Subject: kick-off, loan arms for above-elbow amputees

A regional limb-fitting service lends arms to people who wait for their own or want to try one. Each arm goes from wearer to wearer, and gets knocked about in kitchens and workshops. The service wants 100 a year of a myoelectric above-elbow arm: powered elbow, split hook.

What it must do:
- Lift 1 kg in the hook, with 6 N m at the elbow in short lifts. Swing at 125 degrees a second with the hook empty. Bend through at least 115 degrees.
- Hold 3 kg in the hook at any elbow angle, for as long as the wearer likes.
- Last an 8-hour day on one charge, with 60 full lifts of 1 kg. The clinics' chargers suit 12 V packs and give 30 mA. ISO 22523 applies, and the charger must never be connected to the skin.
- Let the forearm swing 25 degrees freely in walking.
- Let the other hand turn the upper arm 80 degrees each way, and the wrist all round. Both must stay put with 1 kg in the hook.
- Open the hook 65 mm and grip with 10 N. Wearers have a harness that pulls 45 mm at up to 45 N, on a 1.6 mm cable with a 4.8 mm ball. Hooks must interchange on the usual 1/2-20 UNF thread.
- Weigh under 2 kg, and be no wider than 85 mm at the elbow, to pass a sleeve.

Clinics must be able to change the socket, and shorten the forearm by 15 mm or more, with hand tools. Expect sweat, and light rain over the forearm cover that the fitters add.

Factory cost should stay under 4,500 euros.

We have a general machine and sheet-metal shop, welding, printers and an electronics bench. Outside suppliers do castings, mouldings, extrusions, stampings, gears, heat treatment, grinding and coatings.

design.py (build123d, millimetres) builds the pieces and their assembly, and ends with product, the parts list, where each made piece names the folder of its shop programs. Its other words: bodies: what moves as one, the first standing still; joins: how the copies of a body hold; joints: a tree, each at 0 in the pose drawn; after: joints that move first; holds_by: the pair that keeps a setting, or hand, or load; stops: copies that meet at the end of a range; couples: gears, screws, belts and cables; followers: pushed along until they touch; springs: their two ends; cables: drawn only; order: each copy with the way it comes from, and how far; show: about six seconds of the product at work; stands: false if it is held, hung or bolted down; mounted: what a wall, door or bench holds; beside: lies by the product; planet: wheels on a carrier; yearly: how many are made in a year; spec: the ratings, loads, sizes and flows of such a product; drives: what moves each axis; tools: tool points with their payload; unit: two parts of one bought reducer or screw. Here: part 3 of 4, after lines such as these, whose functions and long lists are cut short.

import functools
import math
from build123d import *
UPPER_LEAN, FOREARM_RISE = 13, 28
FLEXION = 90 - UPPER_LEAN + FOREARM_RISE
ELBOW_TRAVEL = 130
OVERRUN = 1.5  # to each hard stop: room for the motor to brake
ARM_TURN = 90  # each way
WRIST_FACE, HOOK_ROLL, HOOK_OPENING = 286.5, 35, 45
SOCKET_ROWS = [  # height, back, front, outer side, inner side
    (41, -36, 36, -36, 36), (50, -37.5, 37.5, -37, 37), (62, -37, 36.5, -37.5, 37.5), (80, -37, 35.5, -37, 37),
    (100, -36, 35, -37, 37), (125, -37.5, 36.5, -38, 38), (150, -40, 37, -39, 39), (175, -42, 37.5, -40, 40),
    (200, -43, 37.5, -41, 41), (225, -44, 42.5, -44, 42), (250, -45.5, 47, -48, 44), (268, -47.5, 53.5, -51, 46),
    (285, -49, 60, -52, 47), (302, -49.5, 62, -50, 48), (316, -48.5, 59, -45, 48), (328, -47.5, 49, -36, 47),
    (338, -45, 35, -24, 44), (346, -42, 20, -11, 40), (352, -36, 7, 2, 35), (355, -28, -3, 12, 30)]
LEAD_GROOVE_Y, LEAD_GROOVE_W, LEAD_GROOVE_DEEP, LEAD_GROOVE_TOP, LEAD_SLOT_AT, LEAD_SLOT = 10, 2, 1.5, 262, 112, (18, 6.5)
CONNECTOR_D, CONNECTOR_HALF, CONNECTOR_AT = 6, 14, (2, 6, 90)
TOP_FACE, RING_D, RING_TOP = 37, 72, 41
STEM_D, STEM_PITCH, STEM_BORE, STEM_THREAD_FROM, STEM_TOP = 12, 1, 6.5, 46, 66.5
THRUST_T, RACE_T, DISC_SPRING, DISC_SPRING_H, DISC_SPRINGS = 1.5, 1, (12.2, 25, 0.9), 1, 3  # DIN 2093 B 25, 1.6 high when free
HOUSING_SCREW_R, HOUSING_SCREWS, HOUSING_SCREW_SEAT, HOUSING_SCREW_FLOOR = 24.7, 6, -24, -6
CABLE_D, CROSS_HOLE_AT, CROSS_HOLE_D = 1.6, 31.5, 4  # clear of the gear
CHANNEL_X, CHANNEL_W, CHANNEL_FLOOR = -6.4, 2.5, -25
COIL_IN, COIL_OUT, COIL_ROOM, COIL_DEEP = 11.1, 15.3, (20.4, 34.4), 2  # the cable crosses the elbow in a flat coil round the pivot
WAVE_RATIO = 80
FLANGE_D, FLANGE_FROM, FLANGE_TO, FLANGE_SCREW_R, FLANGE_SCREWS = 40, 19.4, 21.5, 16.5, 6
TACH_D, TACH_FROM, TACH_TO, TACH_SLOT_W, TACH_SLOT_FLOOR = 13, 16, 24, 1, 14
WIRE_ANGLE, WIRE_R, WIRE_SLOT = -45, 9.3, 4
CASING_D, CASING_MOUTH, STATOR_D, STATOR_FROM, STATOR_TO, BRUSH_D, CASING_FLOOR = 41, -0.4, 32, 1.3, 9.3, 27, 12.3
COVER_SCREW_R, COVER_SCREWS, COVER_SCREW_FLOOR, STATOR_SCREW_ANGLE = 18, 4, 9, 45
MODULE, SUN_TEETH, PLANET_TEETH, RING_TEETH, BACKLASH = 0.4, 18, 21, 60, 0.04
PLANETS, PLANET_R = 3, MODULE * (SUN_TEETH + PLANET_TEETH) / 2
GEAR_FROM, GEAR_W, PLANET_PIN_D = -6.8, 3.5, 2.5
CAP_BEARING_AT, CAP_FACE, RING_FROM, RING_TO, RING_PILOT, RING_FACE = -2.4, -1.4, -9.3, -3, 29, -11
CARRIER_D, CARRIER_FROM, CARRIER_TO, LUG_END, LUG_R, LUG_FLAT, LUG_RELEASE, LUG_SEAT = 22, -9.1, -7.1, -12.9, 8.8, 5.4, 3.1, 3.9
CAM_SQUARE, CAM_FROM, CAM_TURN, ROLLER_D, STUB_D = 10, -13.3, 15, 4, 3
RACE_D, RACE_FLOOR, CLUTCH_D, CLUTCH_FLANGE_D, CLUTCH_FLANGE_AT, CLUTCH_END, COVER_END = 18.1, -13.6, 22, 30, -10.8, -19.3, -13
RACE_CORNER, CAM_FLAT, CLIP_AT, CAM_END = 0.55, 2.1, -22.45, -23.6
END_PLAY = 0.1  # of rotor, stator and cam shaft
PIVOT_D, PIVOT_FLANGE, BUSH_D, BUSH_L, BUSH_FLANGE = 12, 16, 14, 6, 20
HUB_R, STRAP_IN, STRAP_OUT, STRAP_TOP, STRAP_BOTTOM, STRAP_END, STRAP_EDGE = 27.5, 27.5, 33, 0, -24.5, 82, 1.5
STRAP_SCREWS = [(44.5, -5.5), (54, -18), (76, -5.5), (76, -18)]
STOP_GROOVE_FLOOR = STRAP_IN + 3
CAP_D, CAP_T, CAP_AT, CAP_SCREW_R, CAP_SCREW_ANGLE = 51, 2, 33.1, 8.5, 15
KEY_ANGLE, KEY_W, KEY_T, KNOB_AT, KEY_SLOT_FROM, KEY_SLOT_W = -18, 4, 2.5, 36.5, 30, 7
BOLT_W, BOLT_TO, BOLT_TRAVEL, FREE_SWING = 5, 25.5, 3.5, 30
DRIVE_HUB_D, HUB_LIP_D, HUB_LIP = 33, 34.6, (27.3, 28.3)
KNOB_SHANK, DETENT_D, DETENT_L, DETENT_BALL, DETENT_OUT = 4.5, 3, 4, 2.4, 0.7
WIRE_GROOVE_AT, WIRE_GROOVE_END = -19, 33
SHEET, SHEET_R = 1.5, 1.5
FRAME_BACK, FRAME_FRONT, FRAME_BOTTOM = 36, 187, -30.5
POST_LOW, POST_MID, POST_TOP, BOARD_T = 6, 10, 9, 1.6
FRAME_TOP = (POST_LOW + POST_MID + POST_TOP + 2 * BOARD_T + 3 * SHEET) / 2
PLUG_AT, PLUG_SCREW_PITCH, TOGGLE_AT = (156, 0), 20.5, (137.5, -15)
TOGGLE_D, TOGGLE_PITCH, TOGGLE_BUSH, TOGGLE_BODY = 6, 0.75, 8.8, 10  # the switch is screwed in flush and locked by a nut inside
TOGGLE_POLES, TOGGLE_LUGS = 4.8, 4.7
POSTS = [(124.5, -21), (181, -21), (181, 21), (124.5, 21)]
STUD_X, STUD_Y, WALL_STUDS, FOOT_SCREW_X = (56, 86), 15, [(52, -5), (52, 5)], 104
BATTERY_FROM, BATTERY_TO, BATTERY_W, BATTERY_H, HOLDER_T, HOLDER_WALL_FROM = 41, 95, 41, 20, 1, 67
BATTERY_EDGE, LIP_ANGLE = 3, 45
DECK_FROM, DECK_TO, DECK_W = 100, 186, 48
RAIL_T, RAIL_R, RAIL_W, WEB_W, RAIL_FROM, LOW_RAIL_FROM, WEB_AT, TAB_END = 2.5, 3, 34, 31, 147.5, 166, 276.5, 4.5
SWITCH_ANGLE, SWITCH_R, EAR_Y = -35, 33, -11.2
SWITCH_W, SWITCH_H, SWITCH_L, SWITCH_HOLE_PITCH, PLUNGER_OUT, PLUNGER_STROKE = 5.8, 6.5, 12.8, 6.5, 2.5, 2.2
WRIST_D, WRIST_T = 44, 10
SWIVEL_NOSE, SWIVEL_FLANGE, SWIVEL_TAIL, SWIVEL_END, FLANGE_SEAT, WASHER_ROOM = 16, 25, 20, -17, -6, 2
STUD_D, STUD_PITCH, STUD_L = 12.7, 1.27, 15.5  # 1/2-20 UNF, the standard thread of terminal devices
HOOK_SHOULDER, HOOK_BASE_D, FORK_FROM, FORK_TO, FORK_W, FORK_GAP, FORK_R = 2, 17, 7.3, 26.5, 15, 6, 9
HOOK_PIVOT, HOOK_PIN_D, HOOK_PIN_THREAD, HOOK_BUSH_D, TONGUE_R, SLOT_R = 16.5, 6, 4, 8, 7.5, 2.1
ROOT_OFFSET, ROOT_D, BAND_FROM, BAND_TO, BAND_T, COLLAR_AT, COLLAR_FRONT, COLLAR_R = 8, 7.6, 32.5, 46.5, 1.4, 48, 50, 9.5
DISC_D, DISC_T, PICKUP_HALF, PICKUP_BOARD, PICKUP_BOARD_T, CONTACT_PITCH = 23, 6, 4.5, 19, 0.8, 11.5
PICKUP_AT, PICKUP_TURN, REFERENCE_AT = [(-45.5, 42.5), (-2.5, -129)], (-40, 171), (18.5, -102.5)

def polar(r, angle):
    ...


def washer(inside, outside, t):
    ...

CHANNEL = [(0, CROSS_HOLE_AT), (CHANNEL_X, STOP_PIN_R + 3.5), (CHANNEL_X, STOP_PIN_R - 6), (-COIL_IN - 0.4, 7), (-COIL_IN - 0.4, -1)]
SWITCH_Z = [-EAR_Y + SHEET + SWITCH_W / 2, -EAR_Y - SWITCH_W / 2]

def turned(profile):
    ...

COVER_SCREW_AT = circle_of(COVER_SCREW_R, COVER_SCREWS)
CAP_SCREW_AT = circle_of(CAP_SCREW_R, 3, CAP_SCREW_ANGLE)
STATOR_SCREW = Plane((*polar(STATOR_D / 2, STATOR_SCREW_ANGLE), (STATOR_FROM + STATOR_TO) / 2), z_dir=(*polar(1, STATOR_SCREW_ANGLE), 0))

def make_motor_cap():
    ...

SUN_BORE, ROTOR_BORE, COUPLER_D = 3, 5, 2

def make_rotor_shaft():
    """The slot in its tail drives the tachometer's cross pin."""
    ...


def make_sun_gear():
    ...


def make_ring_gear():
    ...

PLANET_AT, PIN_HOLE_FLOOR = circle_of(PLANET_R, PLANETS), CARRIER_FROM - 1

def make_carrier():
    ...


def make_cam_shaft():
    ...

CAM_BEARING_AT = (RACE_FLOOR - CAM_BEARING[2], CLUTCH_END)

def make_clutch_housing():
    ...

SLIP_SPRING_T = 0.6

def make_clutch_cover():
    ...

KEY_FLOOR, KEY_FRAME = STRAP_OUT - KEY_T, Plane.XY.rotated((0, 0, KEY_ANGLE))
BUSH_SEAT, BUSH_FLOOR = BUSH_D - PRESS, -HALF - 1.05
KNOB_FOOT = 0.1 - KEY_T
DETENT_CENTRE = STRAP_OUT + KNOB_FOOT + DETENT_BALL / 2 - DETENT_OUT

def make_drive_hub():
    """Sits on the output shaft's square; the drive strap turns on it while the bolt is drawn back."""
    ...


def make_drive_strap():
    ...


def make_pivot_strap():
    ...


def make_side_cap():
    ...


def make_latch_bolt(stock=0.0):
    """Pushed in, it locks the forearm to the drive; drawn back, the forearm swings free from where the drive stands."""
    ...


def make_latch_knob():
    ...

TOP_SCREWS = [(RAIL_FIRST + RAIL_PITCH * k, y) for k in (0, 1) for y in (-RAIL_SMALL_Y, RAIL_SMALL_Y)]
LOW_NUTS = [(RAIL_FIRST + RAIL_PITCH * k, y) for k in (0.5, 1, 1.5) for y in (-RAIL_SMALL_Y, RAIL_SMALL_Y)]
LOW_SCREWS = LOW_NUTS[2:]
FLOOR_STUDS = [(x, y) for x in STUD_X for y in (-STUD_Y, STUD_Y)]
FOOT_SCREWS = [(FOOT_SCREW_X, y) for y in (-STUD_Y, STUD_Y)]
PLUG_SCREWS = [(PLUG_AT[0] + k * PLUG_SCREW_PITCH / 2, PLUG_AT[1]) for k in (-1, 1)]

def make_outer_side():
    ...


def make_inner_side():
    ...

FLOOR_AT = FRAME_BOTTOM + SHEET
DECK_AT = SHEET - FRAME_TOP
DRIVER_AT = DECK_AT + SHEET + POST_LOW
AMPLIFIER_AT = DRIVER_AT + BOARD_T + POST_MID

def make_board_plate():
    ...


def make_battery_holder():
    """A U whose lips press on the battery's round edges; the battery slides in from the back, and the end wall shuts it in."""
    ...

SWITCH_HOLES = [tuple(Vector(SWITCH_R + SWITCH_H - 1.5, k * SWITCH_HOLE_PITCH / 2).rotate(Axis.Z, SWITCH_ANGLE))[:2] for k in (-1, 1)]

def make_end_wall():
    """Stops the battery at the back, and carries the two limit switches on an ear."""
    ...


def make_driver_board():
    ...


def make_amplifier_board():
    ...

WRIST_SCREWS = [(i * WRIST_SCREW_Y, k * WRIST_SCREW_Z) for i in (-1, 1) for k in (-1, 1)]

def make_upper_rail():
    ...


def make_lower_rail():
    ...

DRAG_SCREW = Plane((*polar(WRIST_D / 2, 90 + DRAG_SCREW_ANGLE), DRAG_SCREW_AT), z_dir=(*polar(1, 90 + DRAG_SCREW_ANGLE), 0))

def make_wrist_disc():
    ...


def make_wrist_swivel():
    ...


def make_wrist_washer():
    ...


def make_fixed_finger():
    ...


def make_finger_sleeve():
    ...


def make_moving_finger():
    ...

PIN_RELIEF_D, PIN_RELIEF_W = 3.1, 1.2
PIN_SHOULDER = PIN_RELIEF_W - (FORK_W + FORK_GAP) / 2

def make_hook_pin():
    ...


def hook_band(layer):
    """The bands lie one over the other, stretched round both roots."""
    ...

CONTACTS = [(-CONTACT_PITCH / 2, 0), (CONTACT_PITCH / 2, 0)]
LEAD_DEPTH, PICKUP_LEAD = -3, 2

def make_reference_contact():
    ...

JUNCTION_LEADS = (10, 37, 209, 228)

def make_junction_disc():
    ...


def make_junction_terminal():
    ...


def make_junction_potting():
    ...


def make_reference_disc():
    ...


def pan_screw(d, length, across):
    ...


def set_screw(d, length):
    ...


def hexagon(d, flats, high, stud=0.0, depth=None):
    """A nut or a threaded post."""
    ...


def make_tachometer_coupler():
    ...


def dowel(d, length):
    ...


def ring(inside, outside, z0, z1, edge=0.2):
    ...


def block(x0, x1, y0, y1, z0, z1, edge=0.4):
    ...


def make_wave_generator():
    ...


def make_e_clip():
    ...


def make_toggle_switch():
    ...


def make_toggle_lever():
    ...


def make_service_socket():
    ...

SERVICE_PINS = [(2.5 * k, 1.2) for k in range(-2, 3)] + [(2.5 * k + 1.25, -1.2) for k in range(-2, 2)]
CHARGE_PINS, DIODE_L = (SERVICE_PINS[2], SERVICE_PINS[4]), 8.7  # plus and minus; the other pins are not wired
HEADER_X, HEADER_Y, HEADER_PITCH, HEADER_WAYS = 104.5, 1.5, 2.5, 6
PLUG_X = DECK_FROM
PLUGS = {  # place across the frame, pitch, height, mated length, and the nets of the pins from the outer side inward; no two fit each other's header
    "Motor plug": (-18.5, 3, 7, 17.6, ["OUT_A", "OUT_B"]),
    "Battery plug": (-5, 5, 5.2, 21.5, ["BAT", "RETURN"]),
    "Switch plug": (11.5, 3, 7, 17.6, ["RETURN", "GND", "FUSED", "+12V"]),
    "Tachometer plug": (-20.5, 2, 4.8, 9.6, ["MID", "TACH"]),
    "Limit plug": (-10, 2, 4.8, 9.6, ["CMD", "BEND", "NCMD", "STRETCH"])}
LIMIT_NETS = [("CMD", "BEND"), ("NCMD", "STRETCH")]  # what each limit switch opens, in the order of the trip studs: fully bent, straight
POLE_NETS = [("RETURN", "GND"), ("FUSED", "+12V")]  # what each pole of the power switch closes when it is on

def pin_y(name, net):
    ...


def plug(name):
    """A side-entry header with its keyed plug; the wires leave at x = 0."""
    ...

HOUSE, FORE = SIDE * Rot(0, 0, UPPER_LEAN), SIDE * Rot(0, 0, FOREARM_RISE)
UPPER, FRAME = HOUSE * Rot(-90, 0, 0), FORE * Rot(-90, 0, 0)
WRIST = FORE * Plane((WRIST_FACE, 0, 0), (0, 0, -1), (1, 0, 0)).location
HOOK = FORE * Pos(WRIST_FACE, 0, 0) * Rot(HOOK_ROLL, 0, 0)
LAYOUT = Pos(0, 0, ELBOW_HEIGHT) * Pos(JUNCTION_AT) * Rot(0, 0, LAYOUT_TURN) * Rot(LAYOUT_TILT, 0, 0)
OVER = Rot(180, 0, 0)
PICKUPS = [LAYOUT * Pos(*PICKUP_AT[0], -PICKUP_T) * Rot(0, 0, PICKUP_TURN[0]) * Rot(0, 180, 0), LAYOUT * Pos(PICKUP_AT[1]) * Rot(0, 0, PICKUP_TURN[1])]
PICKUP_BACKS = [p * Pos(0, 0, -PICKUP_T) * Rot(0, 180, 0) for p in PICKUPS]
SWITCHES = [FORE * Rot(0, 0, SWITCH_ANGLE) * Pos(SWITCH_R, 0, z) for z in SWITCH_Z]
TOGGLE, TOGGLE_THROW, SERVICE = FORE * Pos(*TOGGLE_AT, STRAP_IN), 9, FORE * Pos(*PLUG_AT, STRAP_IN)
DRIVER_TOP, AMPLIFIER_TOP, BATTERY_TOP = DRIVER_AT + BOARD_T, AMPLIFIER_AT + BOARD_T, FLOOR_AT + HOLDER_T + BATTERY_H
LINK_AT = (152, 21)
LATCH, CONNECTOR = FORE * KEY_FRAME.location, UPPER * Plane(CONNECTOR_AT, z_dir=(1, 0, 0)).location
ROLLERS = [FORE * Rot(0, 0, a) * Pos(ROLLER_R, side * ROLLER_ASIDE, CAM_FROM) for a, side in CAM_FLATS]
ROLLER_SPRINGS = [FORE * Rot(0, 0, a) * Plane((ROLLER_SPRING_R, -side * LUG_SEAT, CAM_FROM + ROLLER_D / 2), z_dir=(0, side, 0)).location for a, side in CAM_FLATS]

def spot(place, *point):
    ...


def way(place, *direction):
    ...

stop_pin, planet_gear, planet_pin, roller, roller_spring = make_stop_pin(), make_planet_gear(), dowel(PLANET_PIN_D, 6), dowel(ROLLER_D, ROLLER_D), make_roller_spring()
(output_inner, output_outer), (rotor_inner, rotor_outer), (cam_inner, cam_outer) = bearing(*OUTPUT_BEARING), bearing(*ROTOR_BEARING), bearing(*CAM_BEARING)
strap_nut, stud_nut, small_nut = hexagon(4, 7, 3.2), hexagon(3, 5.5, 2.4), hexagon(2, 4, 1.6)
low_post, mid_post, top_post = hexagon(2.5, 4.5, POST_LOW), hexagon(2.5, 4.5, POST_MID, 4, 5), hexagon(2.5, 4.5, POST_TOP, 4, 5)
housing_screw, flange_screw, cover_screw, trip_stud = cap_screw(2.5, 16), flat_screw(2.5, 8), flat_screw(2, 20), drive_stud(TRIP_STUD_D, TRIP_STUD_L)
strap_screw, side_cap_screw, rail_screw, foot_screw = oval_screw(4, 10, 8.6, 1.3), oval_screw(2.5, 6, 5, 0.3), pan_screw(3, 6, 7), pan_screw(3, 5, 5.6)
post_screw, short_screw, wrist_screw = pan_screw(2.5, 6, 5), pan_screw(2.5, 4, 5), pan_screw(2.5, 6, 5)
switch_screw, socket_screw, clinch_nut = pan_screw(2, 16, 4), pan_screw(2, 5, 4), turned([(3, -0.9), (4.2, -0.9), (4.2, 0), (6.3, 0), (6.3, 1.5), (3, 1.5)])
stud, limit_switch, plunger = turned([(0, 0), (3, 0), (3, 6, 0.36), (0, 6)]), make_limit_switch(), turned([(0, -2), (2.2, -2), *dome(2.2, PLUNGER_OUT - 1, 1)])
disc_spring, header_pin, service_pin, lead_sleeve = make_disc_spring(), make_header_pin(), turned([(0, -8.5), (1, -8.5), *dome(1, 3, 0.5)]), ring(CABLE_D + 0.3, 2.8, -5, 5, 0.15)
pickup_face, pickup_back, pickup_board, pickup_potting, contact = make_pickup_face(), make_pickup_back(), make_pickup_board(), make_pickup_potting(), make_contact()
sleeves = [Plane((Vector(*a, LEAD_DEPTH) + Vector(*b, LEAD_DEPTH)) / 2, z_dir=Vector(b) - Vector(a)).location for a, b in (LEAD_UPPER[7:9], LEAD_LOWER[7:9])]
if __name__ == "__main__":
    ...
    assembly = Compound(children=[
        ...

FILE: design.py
        FORE * make_motor_cap(),  # Motor cap-1
        FORE * ring(23, STATOR_D - 0.04, STATOR_FROM, STATOR_TO),  # Motor stator-1
        FORE * ring(12.4, BRUSH_D - 0.1, STATOR_TO, CASING_FLOOR - END_PLAY),  # Brush ring-1
        FORE * STATOR_SCREW.location * Pos(0, 0, 4 - 0.02) * set_screw(2.5, 4),  # Stator screw-1
        FORE * turned([(ROTOR_BORE + 0.03, STATOR_FROM), (22.4, STATOR_FROM, 0.8), (22.4, STATOR_TO - 0.2, 0.8), (12, STATOR_TO - 0.2), (12, CASING_FLOOR - 0.5), (ROTOR_BORE + 0.03, CASING_FLOOR - 0.5)]),  # Motor rotor-1
        FORE * make_rotor_shaft(),  # Rotor shaft-1
        *[FORE * Pos(0, 0, z) * rotor_outer for z in (CASING_FLOOR, CAP_BEARING_AT)],  # Rotor bearing outer ring
        *[FORE * Pos(0, 0, z) * rotor_inner for z in (CASING_FLOOR, CAP_BEARING_AT)],  # Rotor bearing inner ring
        FORE * turned([(2.1, TACH_FROM), (TACH_D, TACH_FROM, 0.3), (TACH_D, TACH_TO, 0.3), (0, TACH_TO), (0, TACH_TO - 1), (2.1, TACH_TO - 1)]),  # Tachometer-1
        FORE * make_tachometer_coupler(),  # Tachometer coupler-1
        FORE * Pos(0, 0, GEAR_FROM) * make_sun_gear(),  # Sun gear-1
        *[FORE * Rot(0, 0, 360 / PLANETS * k) * Pos(PLANET_R, 0, GEAR_FROM) * planet_gear for k in range(PLANETS)],  # Planet gear
        FORE * make_ring_gear(),  # Ring gear-1
        FORE * make_carrier(),  # Carrier-1
        *[FORE * Pos(*p, CARRIER_FROM) * planet_pin for p in PLANET_AT],  # Planet pin
        FORE * Pos(0, 0, CARRIER_TO - 5) * dowel(STUB_D, 5),  # Carrier stub-1
        FORE * Rot(0, 0, CAM_TURN) * make_cam_shaft(),  # Cam shaft-1
        *[place * roller for place in ROLLERS],  # Clutch roller
        *[place * roller_spring for place in ROLLER_SPRINGS],  # Roller spring
        FORE * make_clutch_housing(),  # Clutch housing-1
        *[FORE * Pos(0, 0, z) * cam_outer for z in CAM_BEARING_AT],  # Cam bearing outer ring
        *[FORE * Pos(0, 0, z) * cam_inner for z in CAM_BEARING_AT],  # Cam bearing inner ring
        FORE * Pos(0, 0, CLUTCH_FLANGE_AT - SLIP_SPRING_T) * washer(23, 29.5, SLIP_SPRING_T),  # Slip spring-1
        FORE * make_clutch_cover(),  # Clutch cover-1
        *[FORE * Pos(*p, COVER_END) * OVER * cover_screw for p in COVER_SCREW_AT],  # Cover screw
        FORE * Rot(0, 0, CAM_TURN) * make_wave_generator(),  # Wave generator-1
        FORE * Pos(0, 0, CLIP_AT + 0.03) * make_e_clip(),  # Cam clip-1
        FORE * make_drive_hub(),  # Drive hub-1
        FORE * make_drive_strap(),  # Drive strap-1
        FORE * make_pivot_strap(),  # Pivot strap-1
        FORE * Pos(0, 0, BUSH_FLOOR) * turned([(PIVOT_D, 1 - BUSH_L), (BUSH_D, 1 - BUSH_L, 0.3), (BUSH_D, 0), (BUSH_FLANGE, 0), (BUSH_FLANGE, 1), (PIVOT_D, 1, 0.2)]),  # Pivot bush-1
        FORE * Pos(0, 0, CAP_AT) * make_side_cap(),  # Side cap-1
        *[FORE * Pos(*p, CAP_AT + CAP_T) * Rot(0, 0, 50 * k) * side_cap_screw for k, p in enumerate(CAP_SCREW_AT)],  # Side cap screw
        LATCH * Pos(0, 0, KEY_FLOOR) * make_latch_bolt(),  # Latch bolt-1
        LATCH * Pos(KNOB_AT, 0, STRAP_OUT) * make_latch_knob(),  # Latch knob-1
        LATCH * Pos(KNOB_AT, 0, STRAP_OUT + KNOB_FOOT) * turned([(DETENT_BALL + 0.06, 0), (DETENT_D + 0.02, 0), (DETENT_D + 0.02, DETENT_L, 0.3), (0, DETENT_L), (0, DETENT_L - 0.5), (DETENT_BALL + 0.06, DETENT_L - 0.5)]),  # Detent-1
        LATCH * Pos(KNOB_AT, 0, DETENT_CENTRE) * Sphere(DETENT_BALL / 2),  # Detent ball-1
        *[FORE * turn * Pos(x, y * side, STRAP_OUT) * Rot(0, 0, 20) * strap_screw for side, turn in ((1, Rot()), (-1, OVER)) for x, y in STRAP_SCREWS],  # Strap screw
        *[FORE * turn * Pos(x, y * side, STRAP_IN - SHEET - 3.2) * strap_nut for side, turn in ((1, Rot()), (-1, OVER)) for x, y in STRAP_SCREWS],  # Strap nut
        FORE * make_outer_side(),  # Outer side-1
        FORE * make_inner_side(),  # Inner side-1
        FRAME * make_board_plate(),  # Board plate-1
        FRAME * make_battery_holder(),  # Battery holder-1
        FRAME * make_end_wall(),  # End wall-1
        FRAME * make_upper_rail(),  # Upper rail-1
        FRAME * make_lower_rail(),  # Lower rail-1
        *[FRAME * Pos(*p, FRAME_TOP - SHEET) * OVER * clinch_nut for p in TOP_SCREWS],  # Clinch nut
        *[FRAME * Pos(*p, DECK_AT + SHEET) * clinch_nut for p in LOW_NUTS],  # Clinch nut
        *[FRAME * Pos(*p, FLOOR_AT + SHEET) * clinch_nut for p in FOOT_SCREWS],  # Clinch nut
        *[FRAME * Pos(*p, FRAME_TOP + RAIL_T) * Rot(0, 0, 70) * rail_screw for p in TOP_SCREWS],  # Rail screw
        *[FRAME * Pos(*p, -FRAME_TOP - RAIL_T) * OVER * pan_screw(3, 8, 7) for p in LOW_SCREWS],  # Long rail screw
        *[FRAME * Pos(*p, FRAME_BOTTOM) * OVER * foot_screw for p in FOOT_SCREWS],  # Foot screw
        *[FRAME * Pos(*p, FLOOR_AT + HOLDER_T) * OVER * stud for p in FLOOR_STUDS + WALL_STUDS],  # Holder stud
        *[FRAME * Pos(*p, FRAME_BOTTOM) * OVER * stud_nut for p in FLOOR_STUDS + WALL_STUDS],  # Holder nut
        FRAME * block(BATTERY_FROM, BATTERY_TO, -BATTERY_W / 2, BATTERY_W / 2, BATTERY_TOP - BATTERY_H, BATTERY_TOP, BATTERY_EDGE),  # Battery-1
        *[FRAME * Pos(*p, DECK_AT + SHEET) * low_post for p in POSTS],  # Low post
        *[FRAME * Pos(*p, DRIVER_TOP) * mid_post for p in POSTS],  # Middle post
        *[FRAME * Pos(*p, AMPLIFIER_TOP) * top_post for p in POSTS[:3]],  # Top post
        *[FRAME * Pos(*p, -FRAME_TOP) * OVER * post_screw for p in POSTS[1:3]],  # Post screw
        *[FRAME * Pos(*p, FRAME_TOP) * Rot(0, 0, 40) * post_screw for p in POSTS[:3]],  # Post screw
        FRAME * Pos(*POSTS[3], AMPLIFIER_TOP) * post_screw,  # Post screw-6
        *[FRAME * Pos(*p, DECK_AT) * OVER * short_screw for p in POSTS[::3]],  # Short post screw
        FRAME * Pos(0, 0, DRIVER_AT) * make_driver_board(),  # Driver board-1
        FRAME * Pos(0, 0, AMPLIFIER_AT) * make_amplifier_board(),  # Amplifier board-1
        FRAME * Pos(PLUG_X, PLUGS["Motor plug"][0], DRIVER_TOP) * plug("Motor plug"),  # Motor plug-1
        FRAME * Pos(PLUG_X, PLUGS["Switch plug"][0], DRIVER_TOP) * plug("Switch plug"),  # Switch plug-1
        FRAME * Pos(PLUG_X, PLUGS["Battery plug"][0], DRIVER_TOP) * plug("Battery plug"),  # Battery plug-1
        FRAME * Pos(PLUG_X, PLUGS["Limit plug"][0], AMPLIFIER_TOP) * plug("Limit plug"),  # Limit plug-1
        FRAME * Pos(PLUG_X, PLUGS["Tachometer plug"][0], AMPLIFIER_TOP) * plug("Tachometer plug"),  # Tachometer plug-1
        FRAME * Pos(*LINK_AT, DRIVER_TOP) * block(-5.1, 5.1, -1.25, 1.25, 0, POST_MID, 0.2),  # Board link-1
        FRAME * Pos(HEADER_X, HEADER_Y, AMPLIFIER_TOP) * block(-HEADER_PITCH, HEADER_PITCH * HEADER_WAYS, 4.5, 16, 0, 6.4),  # Electrode plug-1
        *[FRAME * Pos(HEADER_X + HEADER_PITCH * k, HEADER_Y, AMPLIFIER_TOP) * header_pin for k in range(HEADER_WAYS)],  # Electrode plug pin
        *[place * limit_switch for place in SWITCHES],  # Limit switch
        *[place * Rot(0, -90, 0) * plunger for place in SWITCHES],  # Limit plunger
        *[FORE * Pos(*p, SWITCH_Z[0] + SWITCH_W / 2) * switch_screw for p in SWITCH_HOLES],  # Switch screw
        *[FORE * Pos(*p, SWITCH_Z[1] - SWITCH_W / 2) * OVER * small_nut for p in SWITCH_HOLES],  # Small nut
        TOGGLE * make_toggle_switch(),  # Power switch-1
        TOGGLE * Pos(0, 0, -2.5) * Rot(-TOGGLE_THROW, 0, 0) * make_toggle_lever(),  # Power switch lever-1
        TOGGLE * Pos(0, 0, -SHEET) * OVER * hexagon(TOGGLE_D, 10, 3),  # Switch nut-1
        SERVICE * make_service_socket(),  # Service socket-1
        *[SERVICE * Pos(*p, 1.5) * service_pin for p in SERVICE_PINS],  # Service socket pin
        SERVICE * Pos(*CHARGE_PINS[0], -7) * OVER * turned([(0, 0), (0.8, 0), (0.8, 2), (2.7, 2, 0.2), (2.7, 7.2, 0.2), (0.8, 7.2), (0.8, DIODE_L), (0, DIODE_L)]),  # Charge diode-1
        *[FORE * Pos(*p, STRAP_IN + 1) * socket_screw for p in PLUG_SCREWS],  # Socket screw
        *[FORE * Pos(*p, STRAP_IN - SHEET) * OVER * small_nut for p in PLUG_SCREWS],  # Small nut
        WRIST * make_wrist_disc(),  # Wrist disc-1
        WRIST * make_wrist_swivel(),  # Wrist swivel-1
        WRIST * Pos(0, 0, -WRIST_T) * make_wrist_washer(),  # Wrist washer-1
        *[WRIST * Pos(*p, -WRIST_T - RAIL_T) * OVER * wrist_screw for p in WRIST_SCREWS],  # Wrist screw
        WRIST * DRAG_SCREW.location * Pos(0, 0, (SWIVEL_NOSE - 0.06 - WRIST_D) / 2 + 12) * set_screw(3, 12),  # Drag screw-1
        HOOK * make_fixed_finger(),  # Fixed finger-1
        HOOK * make_finger_sleeve(),  # Finger sleeve-1
        HOOK * make_moving_finger(),  # Moving finger-1
        HOOK * Pos(HOOK_PIVOT, 0, 0) * ring(HOOK_PIN_D, HOOK_BUSH_D, 0.05 - FORK_GAP / 2, FORK_GAP / 2 - 0.05),  # Hook bush-1
        HOOK * Pos(HOOK_PIVOT, 0, FORK_W / 2) * Rot(0, 0, -35) * make_hook_pin(),  # Hook pin-1
        HOOK * hook_band(0),  # Inner band-1
        HOOK * hook_band(1),  # Outer band-1
        *[place * pickup_face for place in PICKUPS],  # Pickup face
        *[place * pickup_back for place in PICKUP_BACKS],  # Pickup back
        *[place * pickup_potting for place in PICKUP_BACKS],  # Pickup potting
        *[place * Pos(0, 0, -PICKUP_HALF - PICKUP_BOARD_T) * pickup_board for place in PICKUP_BACKS],  # Pickup board
        *[place * Pos(p) * contact for place in PICKUPS for p in CONTACTS],  # Contact
        *[place * Pos(*p, -PICKUP_HALF) * small_nut for place in PICKUP_BACKS for p in CONTACTS],  # Small nut
        LAYOUT * make_junction_disc(),  # Junction disc-1
        LAYOUT * make_junction_terminal(),  # Junction terminal-1
        LAYOUT * make_junction_potting(),  # Junction potting-1
        LAYOUT * Pos(REFERENCE_AT) * make_reference_disc(),  # Reference disc-1

        LAYOUT * Pos(REFERENCE_AT) * make_reference_contact(),  # Reference contact-1
        *[LAYOUT * place * lead_sleeve for place in sleeves],  # Lead sleeve
    ])


# ================================================================ cables
def bent(body, place, points, r):
    """A run through corner points, each rounded to r."""
    points = [Vector(p) for p in points]
    run = [(points[0], points[1] - points[0])]
    for a, p, b in zip(points, points[1:], points[2:]):
        come, go = (p - a).normalized(), (b - p).normalized()
        cut = r * math.tan(math.radians(come.get_angle(go)) / 2)
        run += [(p - come * cut, come), (p + go * cut, go)]
    run.append((points[-1], points[-1] - points[-2]))
    return [[body, spot(place, p), way(place, d)] for k, (p, d) in enumerate(run) if k == 0 or (p - run[k - 1][0]).length > 0.3]


def draped(body, place, points):
    """A run that curves through its points."""
    points = [Vector(p) for p in points]
    steps = [(b - a).normalized() for a, b in zip(points, points[1:])]
    return [[body, spot(place, p), way(place, a + b)] for p, a, b in zip(points, steps[:1] + steps, steps + steps[-1:])]


WIRE_D, WIRE_BEND, PLUG_Z, SMALL_PLUG_Z, UNDER_DRIVER = 1, 3.2, DRIVER_TOP + 2.6, AMPLIFIER_TOP + 2.4, DRIVER_AT - 2.4
LUG_Y = TOGGLE_BUSH + TOGGLE_BODY + 2.5 - STRAP_IN


def drive_wire(aside, start, height, y, finish):
    """From motor or tachometer through shaft and hub, in a bow through the strap's pocket, and along the outer side to its pin."""
    hub = lambda r, z, aside=aside: Vector(r, aside, z).rotate(Axis.Z, WIRE_ANGLE)
    level, gap = STOP_GROOVE_FLOOR - 1.6 + 0.9 * aside, STRAP_IN - SHEET - 3.4
    way_out = hub(DRIVE_HUB_D / 2, level, 0)
    points = [way_out, hub(DRIVE_HUB_D / 2 + 3.5, level, 0), (9.5, STRAP_BOTTOM + 2, level), (WIRE_GROOVE_END, WIRE_GROOVE_AT + aside, level), (WIRE_GROOVE_END, WIRE_GROOVE_AT + aside, gap - 1),
              (47, aside - 11.8, gap + 1.2), (80, aside - 11.8, gap + 1.2), (PLUG_X - 10 - aside, height, gap), (PLUG_X - 3, height, -y), (PLUG_X, height, -y)]
    inside = bent("drive", FORE, [*(hub(r, z) for r, z in start), hub(WIRE_R, level), way_out], WIRE_BEND)
    return {"d": WIRE_D, "finish": finish, "through": inside + bent("forearm", FORE, points, WIRE_BEND)[3:]}


def frame_wire(finish, points, d=WIRE_D):
    return {"d": d, "finish": finish, "through": bent("forearm", FRAME, points, 3.2 * d)}


def limit_wire(k, lead):
    x, z, _ = Vector(SWITCH_R + SWITCH_H + 1.2, SWITCH_L / 2).rotate(Axis.Z, SWITCH_ANGLE)
    y, plug_y, over = -SWITCH_Z[k] + 2 * lead - 1, pin_y("Limit plug", LIMIT_NETS[k][lead]), BATTERY_TOP + 1.5
    return frame_wire("orange plastic", [(x, y, z), (38.3, y, z + (38.3 - x) * 1.43), (38.3, y, over), (72, plug_y, over), (92, plug_y, SMALL_PLUG_Z), (PLUG_X, plug_y, SMALL_PLUG_Z)])


def switch_wire(pole, lug):
    """From a middle lug (0) or an ON lug (1) of the power switch to the switch plug."""
    x, y, z = TOGGLE_AT[0] + TOGGLE_POLES * (pole - 0.5), pin_y("Switch plug", POLE_NETS[pole][lug]), TOGGLE_AT[1] - TOGGLE_LUGS * lug
    return frame_wire(("black plastic", "red plastic")[pole], [(x, LUG_Y, z), (x, LUG_Y + 3.5, z), (x + 1.5 * lug, 2, UNDER_DRIVER), (x + 1.5 * lug, y, UNDER_DRIVER), (PLUG_X - 3.4, y, UNDER_DRIVER),
                                                              (PLUG_X - 3.4, y, PLUG_Z), (PLUG_X, y, PLUG_Z)])


def charge_wire(pole):
    """From an OFF lug of the power switch round the driver board's edge to the service socket; both are on the outer side, and are wired before it is fitted."""
    x, z, (across, up) = TOGGLE_AT[0] + TOGGLE_POLES * (pole - 0.5), TOGGLE_AT[1] + TOGGLE_LUGS, CHARGE_PINS[1 - pole]
    turn, edge, gap, end = LUG_Y + 4.8 - 1.3 * pole, PLUG_AT[0] + 14 + 1.3 * pole, -(DECK_W / 2 + 1.25), 7 - STRAP_IN + DIODE_L * pole
    return frame_wire(("black plastic", "red plastic")[pole], [(x, LUG_Y, z), (x, turn, z), (edge, turn, UNDER_DRIVER), (edge, gap, UNDER_DRIVER), (edge, gap, up), (edge, end + 4, up),
                                                              (PLUG_AT[0] + across, end + 4, up), (PLUG_AT[0] + across, end, up)])


def electrode_lead(d, finish, angle, points, end):
    ends = [(*polar(r, angle), LEAD_DEPTH) for r in (4.5, DISC_D / 2)]
    return {"d": d, "finish": finish, "through": draped("socket", LAYOUT, [*ends, *((*p, LEAD_DEPTH) for p in points[1:]), *end])}


def pickup_end(k):
    return [(LAYOUT.inverse() * PICKUP_BACKS[k] * Pos(0, y, z - PICKUP_HALF)).position for y, z in ((-DISC_D / 2, PICKUP_LEAD), (-DISC_D / 2 + 2.5, PICKUP_LEAD), (-5.5, CABLE_D / 2))]


def socket_back(z):
    """The floor of the cable's groove in the socket's back, at the height z."""
    (z0, *low), (z1, *high) = next(pair for pair in zip(SOCKET_ROWS, SOCKET_ROWS[1:]) if pair[1][0] >= z)
    x0, x1, y0, y1 = (a + (b - a) * (z - z0) / (z1 - z0) for a, b in zip(low, high))
    return (x0 + x1) / 2 - (x1 - x0) / 2 * math.sqrt(1 - ((2 * LEAD_GROOVE_Y - y0 - y1) / (y1 - y0)) ** 2) + LEAD_GROOVE_DEEP


def electrode_cable():
    """From the junction disc down the groove in the socket's back, and through its slot to the in-line connector."""
    outside = draped("socket", LAYOUT, [*((*polar(r, JUNCTION_LEADS[0]), LEAD_DEPTH) for r in (4.5, DISC_D / 2)), (21, 3.6, LEAD_DEPTH), (30, 2.3, LEAD_DEPTH), (40, -2, LEAD_DEPTH)])[:-1]
    groove = [(socket_back(z) - CABLE_D / 2 - 0.2, LEAD_GROOVE_Y, z) for z in range(LEAD_GROOVE_TOP - 12, LEAD_SLOT_AT + 10, -25)]
    x, y, z = CONNECTOR_AT
    down = draped("socket", UPPER, [(-58, 26, 328), (-47, 21, 306), (-48.5, 13, 280), *groove, (-33.5, LEAD_GROOVE_Y, LEAD_SLOT_AT - 2), (-28, 9, z + 7), (x - CONNECTOR_HALF - 7, y, z), (x - CONNECTOR_HALF, y, z), (x - 4, y, z)])
    return {"d": CABLE_D, "finish": "#6f7275 plastic", "through": outside + down[1:]}


def elbow_cable():
    """From the connector through the stem and out of the lid, in a flat coil under the pivot strap, and along the inner side to the amplifier board."""
    x, y, z = CONNECTOR_AT
    pigtail = draped("socket", UPPER, [(x + 4, y, z), (x + CONNECTOR_HALF, y, z), (x + CONNECTOR_HALF + 4, y, z), (27, 0, z + 9), (21, -11, z + 22), (6, -16, z + 22), (-1, -9, z + 8), (0, -1, z - 8)])
    channel, level = CHANNEL_FLOOR - CABLE_D / 2 - 0.2, -STRAP_IN - COIL_DEEP / 2
    stem = [(0, STEM_TOP + 6, 0), (0, CROSS_HOLE_AT, 0), (0, CROSS_HOLE_AT, channel - 0.8), *((*p, channel) for p in CHANNEL[1:-1]), (CHANNEL[-1][0], 4, channel)]
    first, last = 210 + UPPER_LEAN - FOREARM_RISE, 990
    on_coil = lambda body, a: [body, spot(FORE, *polar(COIL_IN + (COIL_OUT - COIL_IN) * (a - first) / (last - first), a), level), way(FORE, *polar(1, a + 90), 0)]
    coil = [on_coil("housing", a) for a in range(first, 530, 45)] + [on_coil("forearm", a) for a in range(630, last, 45)]
    side, plug_x, plug_z = STRAP_IN - SHEET - 2.2, HEADER_X + HEADER_PITCH * (HEADER_WAYS - 1) / 2, AMPLIFIER_TOP + 3.2
    frame = bent("forearm", FRAME, [(0, -level, -COIL_OUT), (WIRE_GROOVE_END - 4, -level, -COIL_OUT), (WIRE_GROOVE_END + 1, side, -COIL_OUT), (41, side, -11.8), (82, side, -11.8), (96, side, plug_z),
                                    (plug_x, side, plug_z), (plug_x, HEADER_Y + 16, plug_z)], 5)
    return {"d": CABLE_D, "finish": "#6f7275 plastic", "through": pigtail + bent("housing", HOUSE, stem, 5) + coil + frame}


# ================================================================ the product
def copies(name, first, last=None):
    return [f"{name}-{k}" for k in (range(first, last + 1) if last else range(1, first + 1))]


def put(names, place=None, direction=(0, 0, 1), travel=30, **more):
    names = [names] if isinstance(names, str) else names
    return {"put": [n if n[0] == "@" or n[-1].isdigit() else n + "-1" for n in names], **({"from": way(place, direction), "travel": travel} if place else {}), **more}


def made(material, finish, **more):
    return {"material": material, "finish": finish, **more}


def bought(name, finish="steel", **more):
    return {"bought": name, "finish": finish, **more}


def thread(male, d, pitch, a, b):
    return {"male": male, "d": d, "pitch": pitch, "from": list(a), "to": list(b)}


def slotted(name, d, length, sunk=0.0):
    pitch = {2: 0.4, 2.5: 0.45, 3: 0.5, 4: 0.7, 5: 0.8}[d]
    return bought(f"{name} M{d}x{length}, stainless", "stainless steel", material="stainless steel 304", threads=[thread(True, d, pitch, (0, 0, -sunk), (0, 0, -length))])


def post(high, stud=0):
    return bought(f"hexagon standoff M2.5x{high}, " + ("male-female" if stud else "female"), "brass", material="brass C360",
                  threads=[thread(False, 2.5, 0.45, (0, 0, high), (0, 0, high - 5 if stud else 0)), *[thread(True, 2.5, 0.45, (0, 0, 0), (0, 0, -stud))] * bool(stud)])


ALUMINIUM, BENDABLE, STAINLESS, TOUGH_STEEL = "aluminium 6061-T6", "aluminium 5052-H32", "stainless steel 303", "alloy steel 42CrMo4"
TAN, GOLD, RED = "#e2c79a paint", "#b08d45 anodised aluminium", "#9c111c plastic"
WAVE_SET = "strain wave gear component set 80:1 with Oldham hub in the wave generator, cup 43 x 40, ring 55 x 7, made to order"
MOTOR = "frameless brushed DC torque motor 32 x 11, brush ring fitted to the stator at neutral, 12 V, 1.4 ohm, 10 mNm/A, 3.6 A rated in short lifts, 5 A peak"
TACHOMETER = "DC tachometer generator 13 x 8 with cross-pinned shaft, 0.5 V per 1000 rpm"
LIMIT_SWITCH = "sealed subminiature limit switch with moulded leads, plunger for cams, gold contacts, 0.5 to trip, 2.2 in all"
POWER_SWITCH = "miniature toggle switch, two poles, changeover, 5 A 28 V"
DETENT = "ball plunger for pressing in, stainless, 3 x 4, 0.7 stroke, 2 to 3.5 N"
LEAD_CONNECTOR = "sealed in-line connector 6-way, keyed, 6 x 28"
ELECTRODE_PLUG = "connector JST XH 6-way, side entry, shrouded and keyed"
PIECES = {
    "Socket": made("PA12", "#e3b47e plastic"),
    "End plate": made(ALUMINIUM, "#3b3d42 anodised aluminium"),
    "Turntable lining": made("phenolic laminate", "brown plastic"),
    "Wear disc": made("stainless steel 304", "stainless steel"),
    "Stop pin": made(STAINLESS, "stainless steel"),
    "Turn pin": made(STAINLESS, "stainless steel"),
    "Housing": made(ALUMINIUM, TAN, threads=[thread(True, STEM_D, STEM_PITCH, (0, STEM_TOP, 0), (0, STEM_THREAD_FROM, 0))]),
    "Housing lid": made(ALUMINIUM, TAN),
    "Pivot insert": made(STAINLESS, "stainless steel"),
    "Output shaft": made(STAINLESS, "stainless steel"),
    "Motor casing": made(ALUMINIUM, "aluminium"),
    "Motor cap": made(ALUMINIUM, "aluminium"),
    "Rotor shaft": made(TOUGH_STEEL, "steel"),
    "Sun gear": made(TOUGH_STEEL, "steel"),
    "Planet gear": made("phosphor bronze", "bronze"),
    "Ring gear": made(TOUGH_STEEL, "steel"),
    "Carrier": made(TOUGH_STEEL, "steel"),
    "Cam shaft": made("tool steel O1", "steel"),
    "Clutch housing": made("bearing steel 100Cr6", "steel"),
    "Roller spring": made("stainless steel 304", "stainless steel"),
    "Clutch cover": made(ALUMINIUM, "aluminium"),
    "Drive hub": made("stainless steel 420", "stainless steel"),
    "Drive strap": made("aluminium 7075-T6", "#8f8040 anodised aluminium"),
    "Pivot strap": made("aluminium 7075-T6", "#8f8040 anodised aluminium"),
    "Side cap": made(STAINLESS, "#77736d steel"),
    "Latch bolt": made("stainless steel 420", "stainless steel"),
    "Latch knob": made(STAINLESS, "stainless steel"),
    "Outer side": made(BENDABLE, GOLD),
    "Inner side": made(BENDABLE, GOLD),
    "Board plate": made(BENDABLE, GOLD),
    "Battery holder": made(BENDABLE, GOLD),
    "End wall": made(BENDABLE, GOLD),
    "Upper rail": made(BENDABLE, GOLD),
    "Lower rail": made(BENDABLE, GOLD),
    "Driver board": made("FR4", "green"),
    "Amplifier board": made("FR4", "green"),
    "Wrist disc": made(ALUMINIUM, "polished aluminium"),
    "Wrist swivel": made("steel C45", "blackened steel", threads=[thread(False, STUD_D, STUD_PITCH, (0, 0, HOOK_SHOULDER), (0, 0, SWIVEL_END))]),
    "Wrist washer": made("rubber NBR", "black rubber"),
    "Fixed finger": made("stainless steel 304", "chrome", threads=[thread(True, STUD_D, STUD_PITCH, (HOOK_SHOULDER - 2.3, 0, 0), (HOOK_SHOULDER - STUD_L, 0, 0)),
                                                                   thread(False, HOOK_PIN_THREAD, 0.7, (HOOK_PIVOT, 0, -FORK_GAP / 2), (HOOK_PIVOT, 0, -FORK_W / 2))]),
    "Finger sleeve": made("rubber NBR", "black rubber"),
    "Moving finger": made("stainless steel 304", "chrome"),
    "Hook pin": made(STAINLESS, "chrome", threads=[thread(True, HOOK_PIN_THREAD, 0.7, (0, 0, PIN_SHOULDER - PIN_RELIEF_W), (0, 0, -FORK_W))]),
    "Pickup face": made("resin", RED),
    "Pickup back": made("resin", RED),
    "Pickup board": made("FR4", "#e8dcb0 plastic"),
    "Contact": made("stainless steel 316", "stainless steel"),
    "Junction disc": made("resin", RED),
    "Reference disc": made("resin", RED),
    "Reference contact": made("brass C360", "silver"),
    "Thrust washer": bought("PTFE-lined bronze thrust washer 12 x 24 x 1.5", "bronze", material="phosphor bronze"),
    "Thrust race": bought("hardened stainless thrust bearing washer 12 x 26 x 1", "stainless steel", material="stainless steel 420"),
    "Disc spring": bought("disc spring DIN 2093 B 25, stainless, 25 x 12.2 x 0.9, 1.6 free height", "stainless steel", material="stainless spring steel 301"),
    "Stem nut": bought("ISO10511 M12x1", "stainless steel"),  # A2; with the bung out and the lead unplugged, an 18 box spanner reaches it through the socket's cup
    "Stem grommet": bought("split sealing grommet for a 6.5 hole and a 1.6 cable", "black rubber", material="rubber EPDM"),
    "Lid grommet": bought("split sealing grommet for a 4 hole and a 1.6 cable", "black rubber", material="rubber EPDM"),
    "Cup bung": bought("blanking grommet for a 28 hole in a 3 wall, silicone", "#e3b47e rubber", material="silicone"),
    "Lead plug": bought(LEAD_CONNECTOR, "black plastic", grams=0.8),
    "Lead socket": bought(LEAD_CONNECTOR, "black plastic", grams=0.8),
    "Housing screw": bought("ISO4762 M2.5x16"),
    "Lid dowel": bought("ISO2338 3x8"),
    "Trip stud": bought("round head grooved drive stud ISO 8746, 2.5 x 5", material="stainless steel 304"),
    "Pivot washer": bought("plain washer ISO 7093, 5.3 x 15 x 1.2", material="stainless steel 304"),
    "Pivot screw": slotted("slotted pan head screw", 5, 8),
    "Circular spline": bought(WAVE_SET, grams=46),
    "Flexspline": bought(WAVE_SET, grams=24),
    "Wave generator": bought(WAVE_SET, grams=42),
    "Output bearing outer ring": bought("ball bearing 6705-2RS 25x32x4", grams=4.5),
    "Output bearing inner ring": bought("ball bearing 6705-2RS 25x32x4", grams=2.5),
    "Rotor bearing outer ring": bought("ball bearing MR84-ZZ 4x8x3", grams=0.4),
    "Rotor bearing inner ring": bought("ball bearing MR84-ZZ 4x8x3", grams=0.2),
    "Cam bearing outer ring": bought("ball bearing MR85-ZZ 5x8x2.5", grams=0.25),
    "Cam bearing inner ring": bought("ball bearing MR85-ZZ 5x8x2.5", grams=0.15),
    "Flange screw": bought("ISO10642 M2.5x8"),
    "Cover screw": bought("ISO10642 M2x20"),
    "Motor stator": bought(MOTOR, grams=24),
    "Motor rotor": bought(MOTOR, "copper", grams=23),
    "Brush ring": bought(MOTOR, "brown plastic", grams=3),
    "Stator screw": bought("ISO4026 M2.5x4"),
    "Wire grommet": bought("insulating bush 3.5 x 4 x 3.7", "white plastic", material="PA6"),
    "Tachometer": bought(TACHOMETER, grams=5),
    "Tachometer coupler": bought(TACHOMETER),
    "Planet pin": bought("ISO2338 2.5x6"),
    "Carrier stub": bought("ISO2338 3x5"),
    "Clutch roller": bought("cylindrical roller DIN 5402, 4 x 4", material="bearing steel 100Cr6"),
    "Slip spring": bought("wave spring washer 23 x 29.5 x 0.3, four waves, 1.2 free height, 80 N at 0.6", material="spring steel", grams=0.7),  # the clutch slips at 21 to 34 Nm at the elbow
    "Cam clip": bought("DIN6799 4"),
    "Pivot bush": bought("flanged sintered bronze bush 12x14x6, flange 20 x 1", "bronze", material="sintered bronze"),
    "Detent": bought(DETENT, "stainless steel", material="stainless steel 304"),
    "Detent ball": bought(DETENT, "stainless steel", material="stainless steel 420"),
    "Side cap screw": slotted("slotted countersunk screw", 2.5, 6, 1.25),
    "Strap screw": slotted("slotted raised countersunk screw", 4, 10, 2.3),
    "Strap nut": bought("ISO4032 M4"),
    "Clinch nut": bought("CLINCH M3"),
    "Rail screw": slotted("slotted mushroom head screw", 3, 6),
    "Long rail screw": slotted("slotted mushroom head screw", 3, 8),
    "Foot screw": slotted("slotted pan head screw", 3, 5),
    "Holder stud": bought("STUD M3x6"),
    "Holder nut": bought("ISO4032 M3"),
    "Battery": bought("NiMH battery pack 12 V 300 mAh, ten high-rate 2/3 AAA cells, with 2 A PTC strap", "#ecd228 plastic", grams=82),  # NiCd in the real arm, simplified
    "Low post": post(POST_LOW),
    "Middle post": post(POST_MID, 4),
    "Top post": post(POST_TOP, 4),
    "Post screw": slotted("slotted pan head screw", 2.5, 6),
    "Short post screw": slotted("slotted pan head screw", 2.5, 4),
    "Motor plug": bought("connector Molex Micro-Fit 3.0 2-way, side entry, latched, 5 A", "black plastic", grams=1.2),
    "Switch plug": bought("connector Molex Micro-Fit 3.0 4-way, side entry, latched, 5 A", "black plastic", grams=2.2),
    "Battery plug": bought("connector XT30 2-way, side entry, 15 A", "yellow plastic", grams=2),
    "Limit plug": bought("connector JST PH 4-way, side entry", "white plastic", grams=0.7),
    "Tachometer plug": bought("connector JST PH 2-way, side entry", "white plastic", grams=0.4),
    "Board link": bought("board-to-board connector 4-way, 2.54 pitch, 10 high", "black plastic", grams=0.7),
    "Electrode plug": bought(ELECTRODE_PLUG, "black plastic", grams=2),
    "Electrode plug pin": bought(ELECTRODE_PLUG, "gold", grams=0.05),
    "Limit switch": bought(LIMIT_SWITCH, "black plastic", grams=0.9),
    "Limit plunger": bought(LIMIT_SWITCH, "red plastic", grams=0.05),
    "Switch screw": slotted("slotted pan head screw", 2, 16),
    "Socket screw": slotted("slotted pan head screw", 2, 5),
    "Small nut": bought("ISO4032 M2"),
    "Power switch": bought(POWER_SWITCH, "black plastic", grams=5, threads=[thread(True, TOGGLE_D, TOGGLE_PITCH, (0, 0, -TOGGLE_BUSH), (0, 0, 0))]),
    "Power switch lever": bought(POWER_SWITCH, "chrome", grams=0.6),
    "Switch nut": bought("ISO4035 M6x0.75"),
    "Service socket": bought("miniature panel connector 9-way", "black plastic", grams=3),
    "Service socket pin": bought("miniature panel connector 9-way", "gold", material="brass C360"),
    "Charge diode": bought("diode 1N4002, 1 A 100 V, DO-41, sleeved", "black plastic", grams=0.3),
    "Wrist screw": slotted("slotted pan head screw", 2.5, 6),
    "Drag screw": bought("socket set screw M3x12 with nylon tip", "blackened steel", grams=0.4, threads=[thread(True, 3, 0.5, (0, 0, 0), (0, 0, -12))]),
    "Hook bush": bought("bronze bush 6x8x5.9", "bronze", material="phosphor bronze"),
    "Inner band": bought("tension band for split hooks, latex rubber, 14 wide, 12 inside when free", "#dcbf78 rubber", material="rubber"),
    "Outer band": bought("tension band for split hooks, latex rubber, 14 wide, 14 inside when free", "#dcbf78 rubber", material="rubber"),
    "Junction terminal": bought("solder terminal disc, 6 tags", "#40181a plastic", grams=0.3),
    "Junction potting": bought("epoxy potting resin, red", RED, material="resin"),
    "Pickup potting": bought("epoxy potting resin, red", RED, material="resin"),
    "Lead sleeve": bought("cable marker sleeve 1.9 x 10", "#eee0bb plastic", material="PVC"),
}
PIECES = {name: piece if "bought" in piece else {"folder": name.lower().replace(" ", "_"), **piece} for name, piece in PIECES.items()}

OUT, IN, UP, AHEAD, BACK = (0, 0, 1), (0, 0, -1), (0, 1, 0), (1, 0, 0), (-1, 0, 0)
ELBOW_AT, ELBOW_AXIS = spot(FORE, 0, 0, 0), way(FORE, OUT)
STRAIGHT, BENT = -FLEXION - OVERRUN, ELBOW_TRAVEL - FLEXION + OVERRUN
PLANET_RATIO = 1 + RING_TEETH / SUN_TEETH
rings = lambda name, k=1: [f"{name} outer ring-{k}", f"{name} inner ring-{k}"]
group = lambda name, *steps: {"group": name, "steps": list(steps)}

product = {
    "name": "Myoelectric above-elbow prosthesis with split hook",
    "yearly": 100,
    "pieces": PIECES,
    "bodies": {
        "socket": ["Socket-1", "End plate-1", "Turntable lining-1", "Thrust washer-1", "Cup bung-1", "Lead plug-1", "Lead socket-1"],
        "housing": ["Housing-1", "Housing lid-1", "Lid dowel-1", "Wear disc-1", "Thrust race-1", *copies("Disc spring", DISC_SPRINGS), "Stem nut-1", "Stem grommet-1", *copies("Housing screw", HOUSING_SCREWS),
                    "Lid grommet-1", *copies("Stop pin", 2), "Turn pin-1", *copies("Trip stud", 2), "Pivot insert-1", "Pivot washer-1", "Pivot screw-1", "Circular spline-1", "Output bearing outer ring-1"],
        "drive": [
            "Output shaft-1", "Output bearing inner ring-1", "Flexspline-1", *copies("Flange screw", FLANGE_SCREWS), "Motor casing-1", "Motor cap-1", "Motor stator-1", "Brush ring-1", "Stator screw-1",
            "Wire grommet-1", *copies("Rotor bearing outer ring", 2), "Tachometer-1", "Ring gear-1", "Clutch housing-1", *copies("Cam bearing outer ring", 2), "Slip spring-1", "Clutch cover-1", *copies("Cover screw", COVER_SCREWS),
            "Drive hub-1", "Side cap-1", *copies("Side cap screw", 3)],
        "bolt": ["Latch bolt-1", "Latch knob-1", "Detent-1"],
        "ball": ["Detent ball-1"],
        "forearm": [
            "Outer side-1", "Inner side-1", "Drive strap-1", "Pivot strap-1", "Pivot bush-1", *copies("Strap screw", 8), *copies("Strap nut", 8),
            "Board plate-1", "Battery holder-1", "End wall-1", "Upper rail-1", "Lower rail-1", *copies("Clinch nut", 12), *copies("Rail screw", 4), *copies("Long rail screw", 4), *copies("Foot screw", 2),
            *copies("Holder stud", 6), *copies("Holder nut", 6), "Battery-1", *copies("Low post", 4), *copies("Middle post", 4), *copies("Top post", 3), *copies("Post screw", 6), *copies("Short post screw", 2),
            "Driver board-1", "Amplifier board-1", "Motor plug-1", "Switch plug-1", "Battery plug-1", "Limit plug-1", "Tachometer plug-1", "Board link-1", "Electrode plug-1",
            *copies("Electrode plug pin", HEADER_WAYS), *copies("Limit switch", 2), *copies("Switch screw", 2), *copies("Small nut", 4), "Power switch-1", "Switch nut-1", "Service socket-1", *copies("Service socket pin", 9),
            "Charge diode-1", *copies("Socket screw", 2), "Wrist disc-1", "Wrist washer-1", *copies("Wrist screw", 4), "Drag screw-1"],
        "rotor": ["Rotor shaft-1", "Motor rotor-1", "Sun gear-1", "Tachometer coupler-1", *copies("Rotor bearing inner ring", 2)],
        "carrier": ["Carrier-1", *copies("Planet pin", PLANETS), "Carrier stub-1", "Cam shaft-1", *copies("Clutch roller", 4), *copies("Roller spring", 4), *copies("Cam bearing inner ring", 2), "Wave generator-1", "Cam clip-1"],
        **{f"planet {k}": [f"Planet gear-{k}"] for k in (1, 2, 3)},
        **{f"plunger {k}": [f"Limit plunger-{k}"] for k in (1, 2)},
        "toggle": ["Power switch lever-1"],
        "hook": ["Wrist swivel-1", "Fixed finger-1", "Finger sleeve-1", "Hook pin-1", "Inner band-1", "Outer band-1"],
        "finger": ["Moving finger-1", "Hook bush-1"]},
    # All screws but the drag screw go in with medium threadlocker. The housing's halves are closed on silicone sealant.
    "joins": [
        ["Socket-1", "End plate-1", "glue"], ["Turntable lining-1", "End plate-1", "glue"], ["Cup bung-1", "Socket-1", "snap"], ["Stem grommet-1", "Housing-1", "press"], ["Lid dowel-1", "Housing-1", "press"],
        ["Stop pin-1", "Housing-1", "press"], ["Stop pin-2", "Housing lid-1", "press"], ["Turn pin-1", "Housing-1", "press"], ["Pivot insert-1", "Housing lid-1", "press"],
        ["Lid grommet-1", "Housing lid-1", "press"], *[[c, "Housing-1", "press"] for c in copies("Trip stud", 2)],
        ["Output bearing outer ring-1", "Housing-1", "press"], ["Pivot bush-1", "Pivot strap-1", "press"], ["Latch knob-1", "Latch bolt-1", "press"], ["Detent-1", "Latch knob-1", "press"],
        ["Wire grommet-1", "Motor casing-1", "glue"], ["Motor rotor-1", "Rotor shaft-1", "glue"], ["Sun gear-1", "Rotor shaft-1", "press"], ["Tachometer-1", "Output shaft-1", "glue"],
        ["Rotor bearing outer ring-1", "Motor casing-1", "press"], ["Rotor bearing outer ring-2", "Motor cap-1", "press"],
        *[[c, "Clutch housing-1", "press"] for c in copies("Cam bearing outer ring", 2)], *[[c, "Carrier-1", "press"] for c in [*copies("Planet pin", PLANETS), "Carrier stub-1"]],
        ["Cam clip-1", "Cam shaft-1", "snap"], *[[c, "Service socket-1", "press"] for c in copies("Service socket pin", 9)],  # the pins come fitted in their socket
        *[[f"Clinch nut-{k}", "Outer side-1" if k % 2 else "Inner side-1", "press"] for k in (1, 2, 3, 4)], *[[c, "Board plate-1", "press"] for c in copies("Clinch nut", 5, 12)],
        *[[c, "Battery holder-1", "press"] for c in copies("Holder stud", 6)], ["Charge diode-1", "Service socket pin-3", "solder"],
        *[[c + "-1", "Driver board-1", "solder"] for c in ("Motor plug", "Switch plug", "Battery plug", "Board link")],
        *[[c + "-1", "Amplifier board-1", "solder"] for c in ("Tachometer plug", "Limit plug", "Electrode plug")],
        ["Finger sleeve-1", "Fixed finger-1", "overmould"], ["Hook bush-1", "Moving finger-1", "press"],
        # After the test the discs are filled with resin, which also grips their leads
        *[[f"Pickup {a}-{k}", f"Pickup {b}-{k}", "glue"] for k in (1, 2) for a, b in (("back", "board"), ("potting", "back"))],
        ["Junction terminal-1", "Junction disc-1", "glue"], ["Junction potting-1", "Junction disc-1", "glue"], ["Reference contact-1", "Reference disc-1", "glue"]],
    "joints": [
        # The stem nut presses the three disc springs 1.8 together: 870 N, for 7.4 Nm of friction. A tenth of wear costs 4 % of it.
        {"name": "upper-arm turn", "type": "hinge", "on": "socket", "moves": "housing", "at": spot(UPPER, 0, 0, TOP_FACE), "axis": way(UPPER, OUT), "range": [-ARM_TURN, ARM_TURN],
         "holds_by": ["Turntable lining-1", "Wear disc-1"]},
        {"name": "elbow", "type": "hinge", "on": "housing", "moves": "drive", "at": ELBOW_AT, "axis": ELBOW_AXIS, "range": [STRAIGHT, BENT]},
        {"name": "free swing", "type": "hinge", "on": "drive", "moves": "forearm", "at": spot(FORE, 0, 0, STRAP_IN), "axis": ELBOW_AXIS, "range": [0, FREE_SWING], "after": {"latch": BOLT_TRAVEL, "elbow": -60},
         "holds_by": ["Latch bolt-1", "Drive hub-1"]},
        {"name": "latch", "type": "slide", "on": "forearm", "moves": "bolt", "at": spot(LATCH, BOLT_TO, 0, STRAP_OUT - KEY_T / 2), "axis": way(LATCH, AHEAD), "range": [0, BOLT_TRAVEL], "holds_by": ["Detent ball-1", "Drive strap-1"]},
        {"name": "detent", "type": "slide", "on": "bolt", "moves": "ball", "at": spot(LATCH, KNOB_AT, 0, DETENT_CENTRE), "axis": ELBOW_AXIS, "range": [0, DETENT_OUT]},
        # The rubber washer gives about 1.2 Nm, and the drag screw brings that to 2.
        {"name": "wrist turn", "type": "hinge", "on": "forearm", "moves": "hook", "at": spot(WRIST, 0, 0, 0), "axis": way(WRIST, OUT), "holds_by": ["Wrist washer-1", "Wrist swivel-1"]},
        {"name": "hook finger", "type": "hinge", "on": "hook", "moves": "finger", "at": spot(HOOK, HOOK_PIVOT, 0, 0), "axis": way(HOOK, OUT), "range": [0, HOOK_OPENING]},
        {"name": "carrier", "type": "hinge", "on": "drive", "moves": "carrier", "at": spot(FORE, 0, 0, RACE_FLOOR), "axis": ELBOW_AXIS},
        {"name": "rotor", "type": "hinge", "on": "drive", "moves": "rotor", "at": spot(FORE, 0, 0, STATOR_TO), "axis": ELBOW_AXIS},
        *[{"name": f"planet {k}", "type": "hinge", "on": "carrier", "moves": f"planet {k}", "at": spot(FORE, *p, GEAR_FROM + GEAR_W / 2), "axis": ELBOW_AXIS} for k, p in enumerate(PLANET_AT, 1)],
        *[{"name": f"plunger {k}", "type": "slide", "on": "forearm", "moves": f"plunger {k}", "at": spot(p, 0, 0, 0), "axis": way(p, AHEAD), "range": [0, PLUNGER_STROKE]} for k, p in enumerate(SWITCHES, 1)],
        {"name": "power switch", "type": "hinge", "on": "forearm", "moves": "toggle", "at": spot(TOGGLE, 0, 0, -2.5), "axis": way(TOGGLE, AHEAD), "range": [0, 2 * TOGGLE_THROW],
         "holds_by": ["Power switch lever-1", "Power switch-1"]}],
    "stops": [
        *[{"joint": "upper-arm turn", "at": a, "between": ["Turn pin-1", "End plate-1"]} for a in (-ARM_TURN, ARM_TURN)],
        {"joint": "elbow", "at": STRAIGHT, "between": ["Drive strap-1", "Stop pin-1"]}, {"joint": "elbow", "at": BENT, "between": ["Pivot strap-1", "Stop pin-2"]},
        *[{"joint": "free swing", "at": a, "between": ["Latch bolt-1", "Drive hub-1"]} for a in (0, FREE_SWING)],
        {"joint": "latch", "at": 0, "between": ["Latch bolt-1", "Output shaft-1"]}, {"joint": "latch", "at": BOLT_TRAVEL, "between": ["Latch bolt-1", "Drive strap-1"]},
        {"joint": "hook finger", "at": 0, "between": ["Moving finger-1", "Finger sleeve-1"]}, {"joint": "hook finger", "at": HOOK_OPENING, "between": ["Moving finger-1", "Fixed finger-1"]}],
    "couples": [
        {"follows": "carrier", "drive": "elbow", "ratio": -(WAVE_RATIO + 1), "between": ["Wave generator-1", "Circular spline-1"], "unit": True},
        *[{"follows": f"planet {k}", "drive": "carrier", "ratio": -RING_TEETH / PLANET_TEETH, "between": [f"Planet gear-{k}", "Ring gear-1"], "planet": True} for k in (1, 2, 3)],
        {"follows": "rotor", "drive": "carrier", "ratio": PLANET_RATIO, "between": ["Sun gear-1", "Planet gear-1"], "planet": True}],
    "followers": [*[{"joint": f"plunger {k}", "between": [f"Limit plunger-{k}", f"Trip stud-{k}"], "toward": -1} for k in (1, 2)], {"joint": "detent", "between": ["Detent ball-1", "Drive strap-1"], "toward": -1}],
    "springs": [{"copy": band, **{end: [body, spot(HOOK, (BAND_FROM + BAND_TO) / 2, side * (ROOT_OFFSET + ROOT_D / 2 + BAND_T * k), 0)] for end, body, side in (("from", "hook", -1), ("to", "finger", 1))}}
                for k, band in enumerate(("Inner band-1", "Outer band-1"))],
    # The brake is the roller clutch, which locks by itself and is not switched
    "drives": [{"joint": "elbow", "by": ["Motor stator-1", "Motor rotor-1"], "rated": 6, "peak": 7.7, "speed": 125, "brake": True}],
    "tools": [{"on": "Fixed finger-1", "at": spot(HOOK, 110, 0, 0), "payload_kg": 1}],
